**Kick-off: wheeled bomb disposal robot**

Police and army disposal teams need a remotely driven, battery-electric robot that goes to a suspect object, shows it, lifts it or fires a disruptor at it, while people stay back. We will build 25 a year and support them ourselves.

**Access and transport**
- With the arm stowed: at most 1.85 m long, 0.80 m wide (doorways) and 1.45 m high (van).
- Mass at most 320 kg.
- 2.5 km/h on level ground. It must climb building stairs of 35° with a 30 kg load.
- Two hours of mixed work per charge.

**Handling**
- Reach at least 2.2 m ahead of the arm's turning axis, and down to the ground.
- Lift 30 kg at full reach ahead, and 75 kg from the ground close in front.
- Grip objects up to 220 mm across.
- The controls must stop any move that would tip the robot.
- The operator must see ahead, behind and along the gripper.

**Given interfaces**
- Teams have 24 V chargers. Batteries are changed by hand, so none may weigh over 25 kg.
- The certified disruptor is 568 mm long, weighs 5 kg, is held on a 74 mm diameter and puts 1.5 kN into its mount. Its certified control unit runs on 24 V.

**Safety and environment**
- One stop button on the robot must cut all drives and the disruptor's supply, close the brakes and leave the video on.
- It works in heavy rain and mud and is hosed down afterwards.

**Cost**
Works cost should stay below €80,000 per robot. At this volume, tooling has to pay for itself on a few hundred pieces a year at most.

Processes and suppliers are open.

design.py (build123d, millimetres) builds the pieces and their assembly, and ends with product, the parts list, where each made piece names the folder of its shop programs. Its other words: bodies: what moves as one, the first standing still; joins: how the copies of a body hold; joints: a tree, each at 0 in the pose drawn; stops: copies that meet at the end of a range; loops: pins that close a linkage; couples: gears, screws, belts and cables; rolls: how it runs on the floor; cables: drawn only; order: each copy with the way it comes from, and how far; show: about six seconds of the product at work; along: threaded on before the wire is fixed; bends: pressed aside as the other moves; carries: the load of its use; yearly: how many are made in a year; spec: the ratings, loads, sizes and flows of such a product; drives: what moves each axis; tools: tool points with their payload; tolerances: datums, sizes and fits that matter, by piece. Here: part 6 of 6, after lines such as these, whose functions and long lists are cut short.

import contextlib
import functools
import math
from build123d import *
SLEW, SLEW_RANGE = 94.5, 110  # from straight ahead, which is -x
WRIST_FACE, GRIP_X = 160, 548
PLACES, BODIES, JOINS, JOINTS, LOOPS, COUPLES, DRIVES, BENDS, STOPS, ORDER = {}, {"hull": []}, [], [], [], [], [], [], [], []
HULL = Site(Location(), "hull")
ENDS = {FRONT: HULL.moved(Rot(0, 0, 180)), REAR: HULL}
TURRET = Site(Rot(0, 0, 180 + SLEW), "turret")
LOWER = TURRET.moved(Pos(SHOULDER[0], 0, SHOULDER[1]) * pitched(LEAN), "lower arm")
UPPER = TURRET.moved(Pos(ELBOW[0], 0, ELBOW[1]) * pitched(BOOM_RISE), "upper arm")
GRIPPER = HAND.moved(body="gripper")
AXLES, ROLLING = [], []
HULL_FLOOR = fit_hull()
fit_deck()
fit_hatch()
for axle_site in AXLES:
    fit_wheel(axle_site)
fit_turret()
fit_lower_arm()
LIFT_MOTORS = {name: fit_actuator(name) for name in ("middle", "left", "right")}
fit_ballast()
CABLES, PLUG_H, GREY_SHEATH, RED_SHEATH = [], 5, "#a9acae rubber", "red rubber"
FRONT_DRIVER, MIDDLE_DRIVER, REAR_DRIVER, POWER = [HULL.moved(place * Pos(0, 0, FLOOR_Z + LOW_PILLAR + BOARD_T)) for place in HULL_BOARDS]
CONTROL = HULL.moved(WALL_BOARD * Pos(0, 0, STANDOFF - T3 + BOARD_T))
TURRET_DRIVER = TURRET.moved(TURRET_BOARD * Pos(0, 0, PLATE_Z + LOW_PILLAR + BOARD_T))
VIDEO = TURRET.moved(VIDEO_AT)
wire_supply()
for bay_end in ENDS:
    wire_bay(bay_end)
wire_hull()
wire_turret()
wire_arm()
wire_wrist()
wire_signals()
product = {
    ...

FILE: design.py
    # Load limit: by moment, not by reach. The controller works out the centre of mass of robot and load from the arm's encoders, the tilt sensor and the lift motors' current.
    #   It stops any move, slewing too, that would bring it within 60 mm of the tyres' centre lines or an end axle, or the load over 75% of what tips the robot (41 kg at full reach ahead).
    #   On the level, in the worst pose of arm and wrist, the tool point so goes out at least to:
    #     straight ahead: full reach with 30 kg;  slewed up to 25 degrees: full reach with 15 kg, 2.2 m with 30 kg;  to 45 degrees: 2 m empty, 1.15 m with 15 kg, 0.95 m with 30 kg;  further: 0.7 m empty, 0.6 m with 15 kg, 0.55 m with 30 kg.
    #   With the lower arm leaning back it goes further. Travel is held to 0.2 m/s, on soft ramps, while the arm is out.
    # 75 kg are lifted drawn in, with the gripper hanging, but only once the stronger jaw drive is in. Jaws that are open beyond 26 would meet the disruptor, so the roll then stays within 45 degrees of upright.
    "tools": [{"on": "Gripper flange-1", "at": GRIPPER.point(GRIP_X, 0, 0), "payload_kg": 30}],
    # Six wheels at 80 N m pull 2,310 N. A 35 degree flight asks 1,770 N with 30 kg, and 1,950 N with rolling loss; the arm reaches uphill, to keep weight on the front wheels.
    "rolls": {"along": [-1, 0, 0], "wheels": ROLLING},
    # Rails: 24 V battery, two 12 V 70 Ah in series, each with a 150 A fuse and an isolator on its posts; through the contactor to the power board, 90 A at most.
    #   The drivers hold the battery's current to that by their pulse width: all six wheels keep 80 N m (20 A in each motor) up to 24 rpm.
    #   The charging socket leads to the rear clamp's 20 A fuse, and back to the front battery's minus.
    #   24 V drives, each feed fused on the power board: front, middle and rear drivers (40 A, 8 mm cables); turret driver (40 A, 9 mm, through the ring);
    #   elbow driver (20 A, 9 mm, through the ring and the left chain); from there, behind a 15 A fuse, the wrist driver (left coil, ear and loop, cores of 1.5 mm2).
    #   24 V control: from the rear clamp's 5 A fuse (3 mm lead) to the power board, where the main switch turns it on. Wired backwards, the batteries blow that fuse.
    #   12 V, 2 x 3 A, from the control rail: one for the lamps, one for cameras, video encoder, radio and work lamp. 5 V, 1 A: the controller.
    #   RUN, from the control rail through the stop button: the contactor's coil, and in every supply cable, beside CAN, to the drivers.
    # RUN feeds each driver's gate drivers and switches its brakes' supply. A stop so opens the bridges and closes the brakes in hardware, even when a load
    #   turns the motors; the processors and the controller read it too, and video stays on.
    # Each motor's cable holds its power, brake and encoder cores and ends on one channel of a driver (20 A lasting, 27 A for 2 s, brake 1 A, RS-485 for multi-turn encoders):
    #   front and rear drivers: that axle's two wheels; the third channel is spare. Middle driver: slew motor and the two middle wheels.
    #   Turret driver: left, middle and right lift motors, each with its two end switches (3 mm leads to the motor).
    #   Elbow driver: pan servo, tilt servo, telescope with its two end switches (leads to the channel's sensor plug). Wrist driver: pitch, roll, and the jaws through the slip ring.
    #   The jaw motor takes the slip ring's two 10 A ways, and its encoder the four others.
    # The video encoder takes 12 V from the turret driver's plug, and feeds the drive cameras, the controller's data line and, up the right chain, the radio.
    # Top camera: on the radio's first input. Head and side cameras: on the left ear's junction block; the left coil brings their 12 V, and has a coaxial core for each,
    #   as far as the junction block in the elbow box; from there a twin lead goes to the radio's second and third inputs.
    # The tool control unit's only supply is RUN (24 V, 0.2 A), from the elbow driver's tool plug behind a 500 mA fuse, so the stop button leaves it dead.
    #   It takes its commands from the radio, and is armed by its key. Its isolated outputs lead by the right coil and ear to the binding posts and the armed lamp.
    "cables": CABLES,
    # The dowel holes are reamed through both pieces, screwed together; the outer piece's are then opened to a slip fit.
    "tolerances": {"together": [["Fork back", "Drive fork plate"], ["Deck", "Slew adapter"], ["Pivot cheek", "Tool rail"]]},
    "order": ORDER,
    "show": [
        {"move": {"roll": 450, "turret": -SLEW, "camera pan": 60}, "seconds": 1.5},
        {"move": {"shoulder": 95, "elbow": 50, "telescope": 130, "jaws": 34, "camera pan": 0, "camera tilt": -25}, "seconds": 1.7},
        {"move": {"jaws": 8}, "seconds": 0.5},
        {"move": {"shoulder": 45, "elbow": 44, "telescope": 450, "wrist pitch": 33, "wrist roll": 180, "camera tilt": 0}, "seconds": 1.5},
        {"move": {"roll": 200, "turret": -SLEW - 24}, "seconds": 1}],
    "carries": [{"on": ["Jaw pad-1", "Jaw pad-2"], "newtons": 736}],
    "spec": {"grams": 285000, "volts": 24},
}
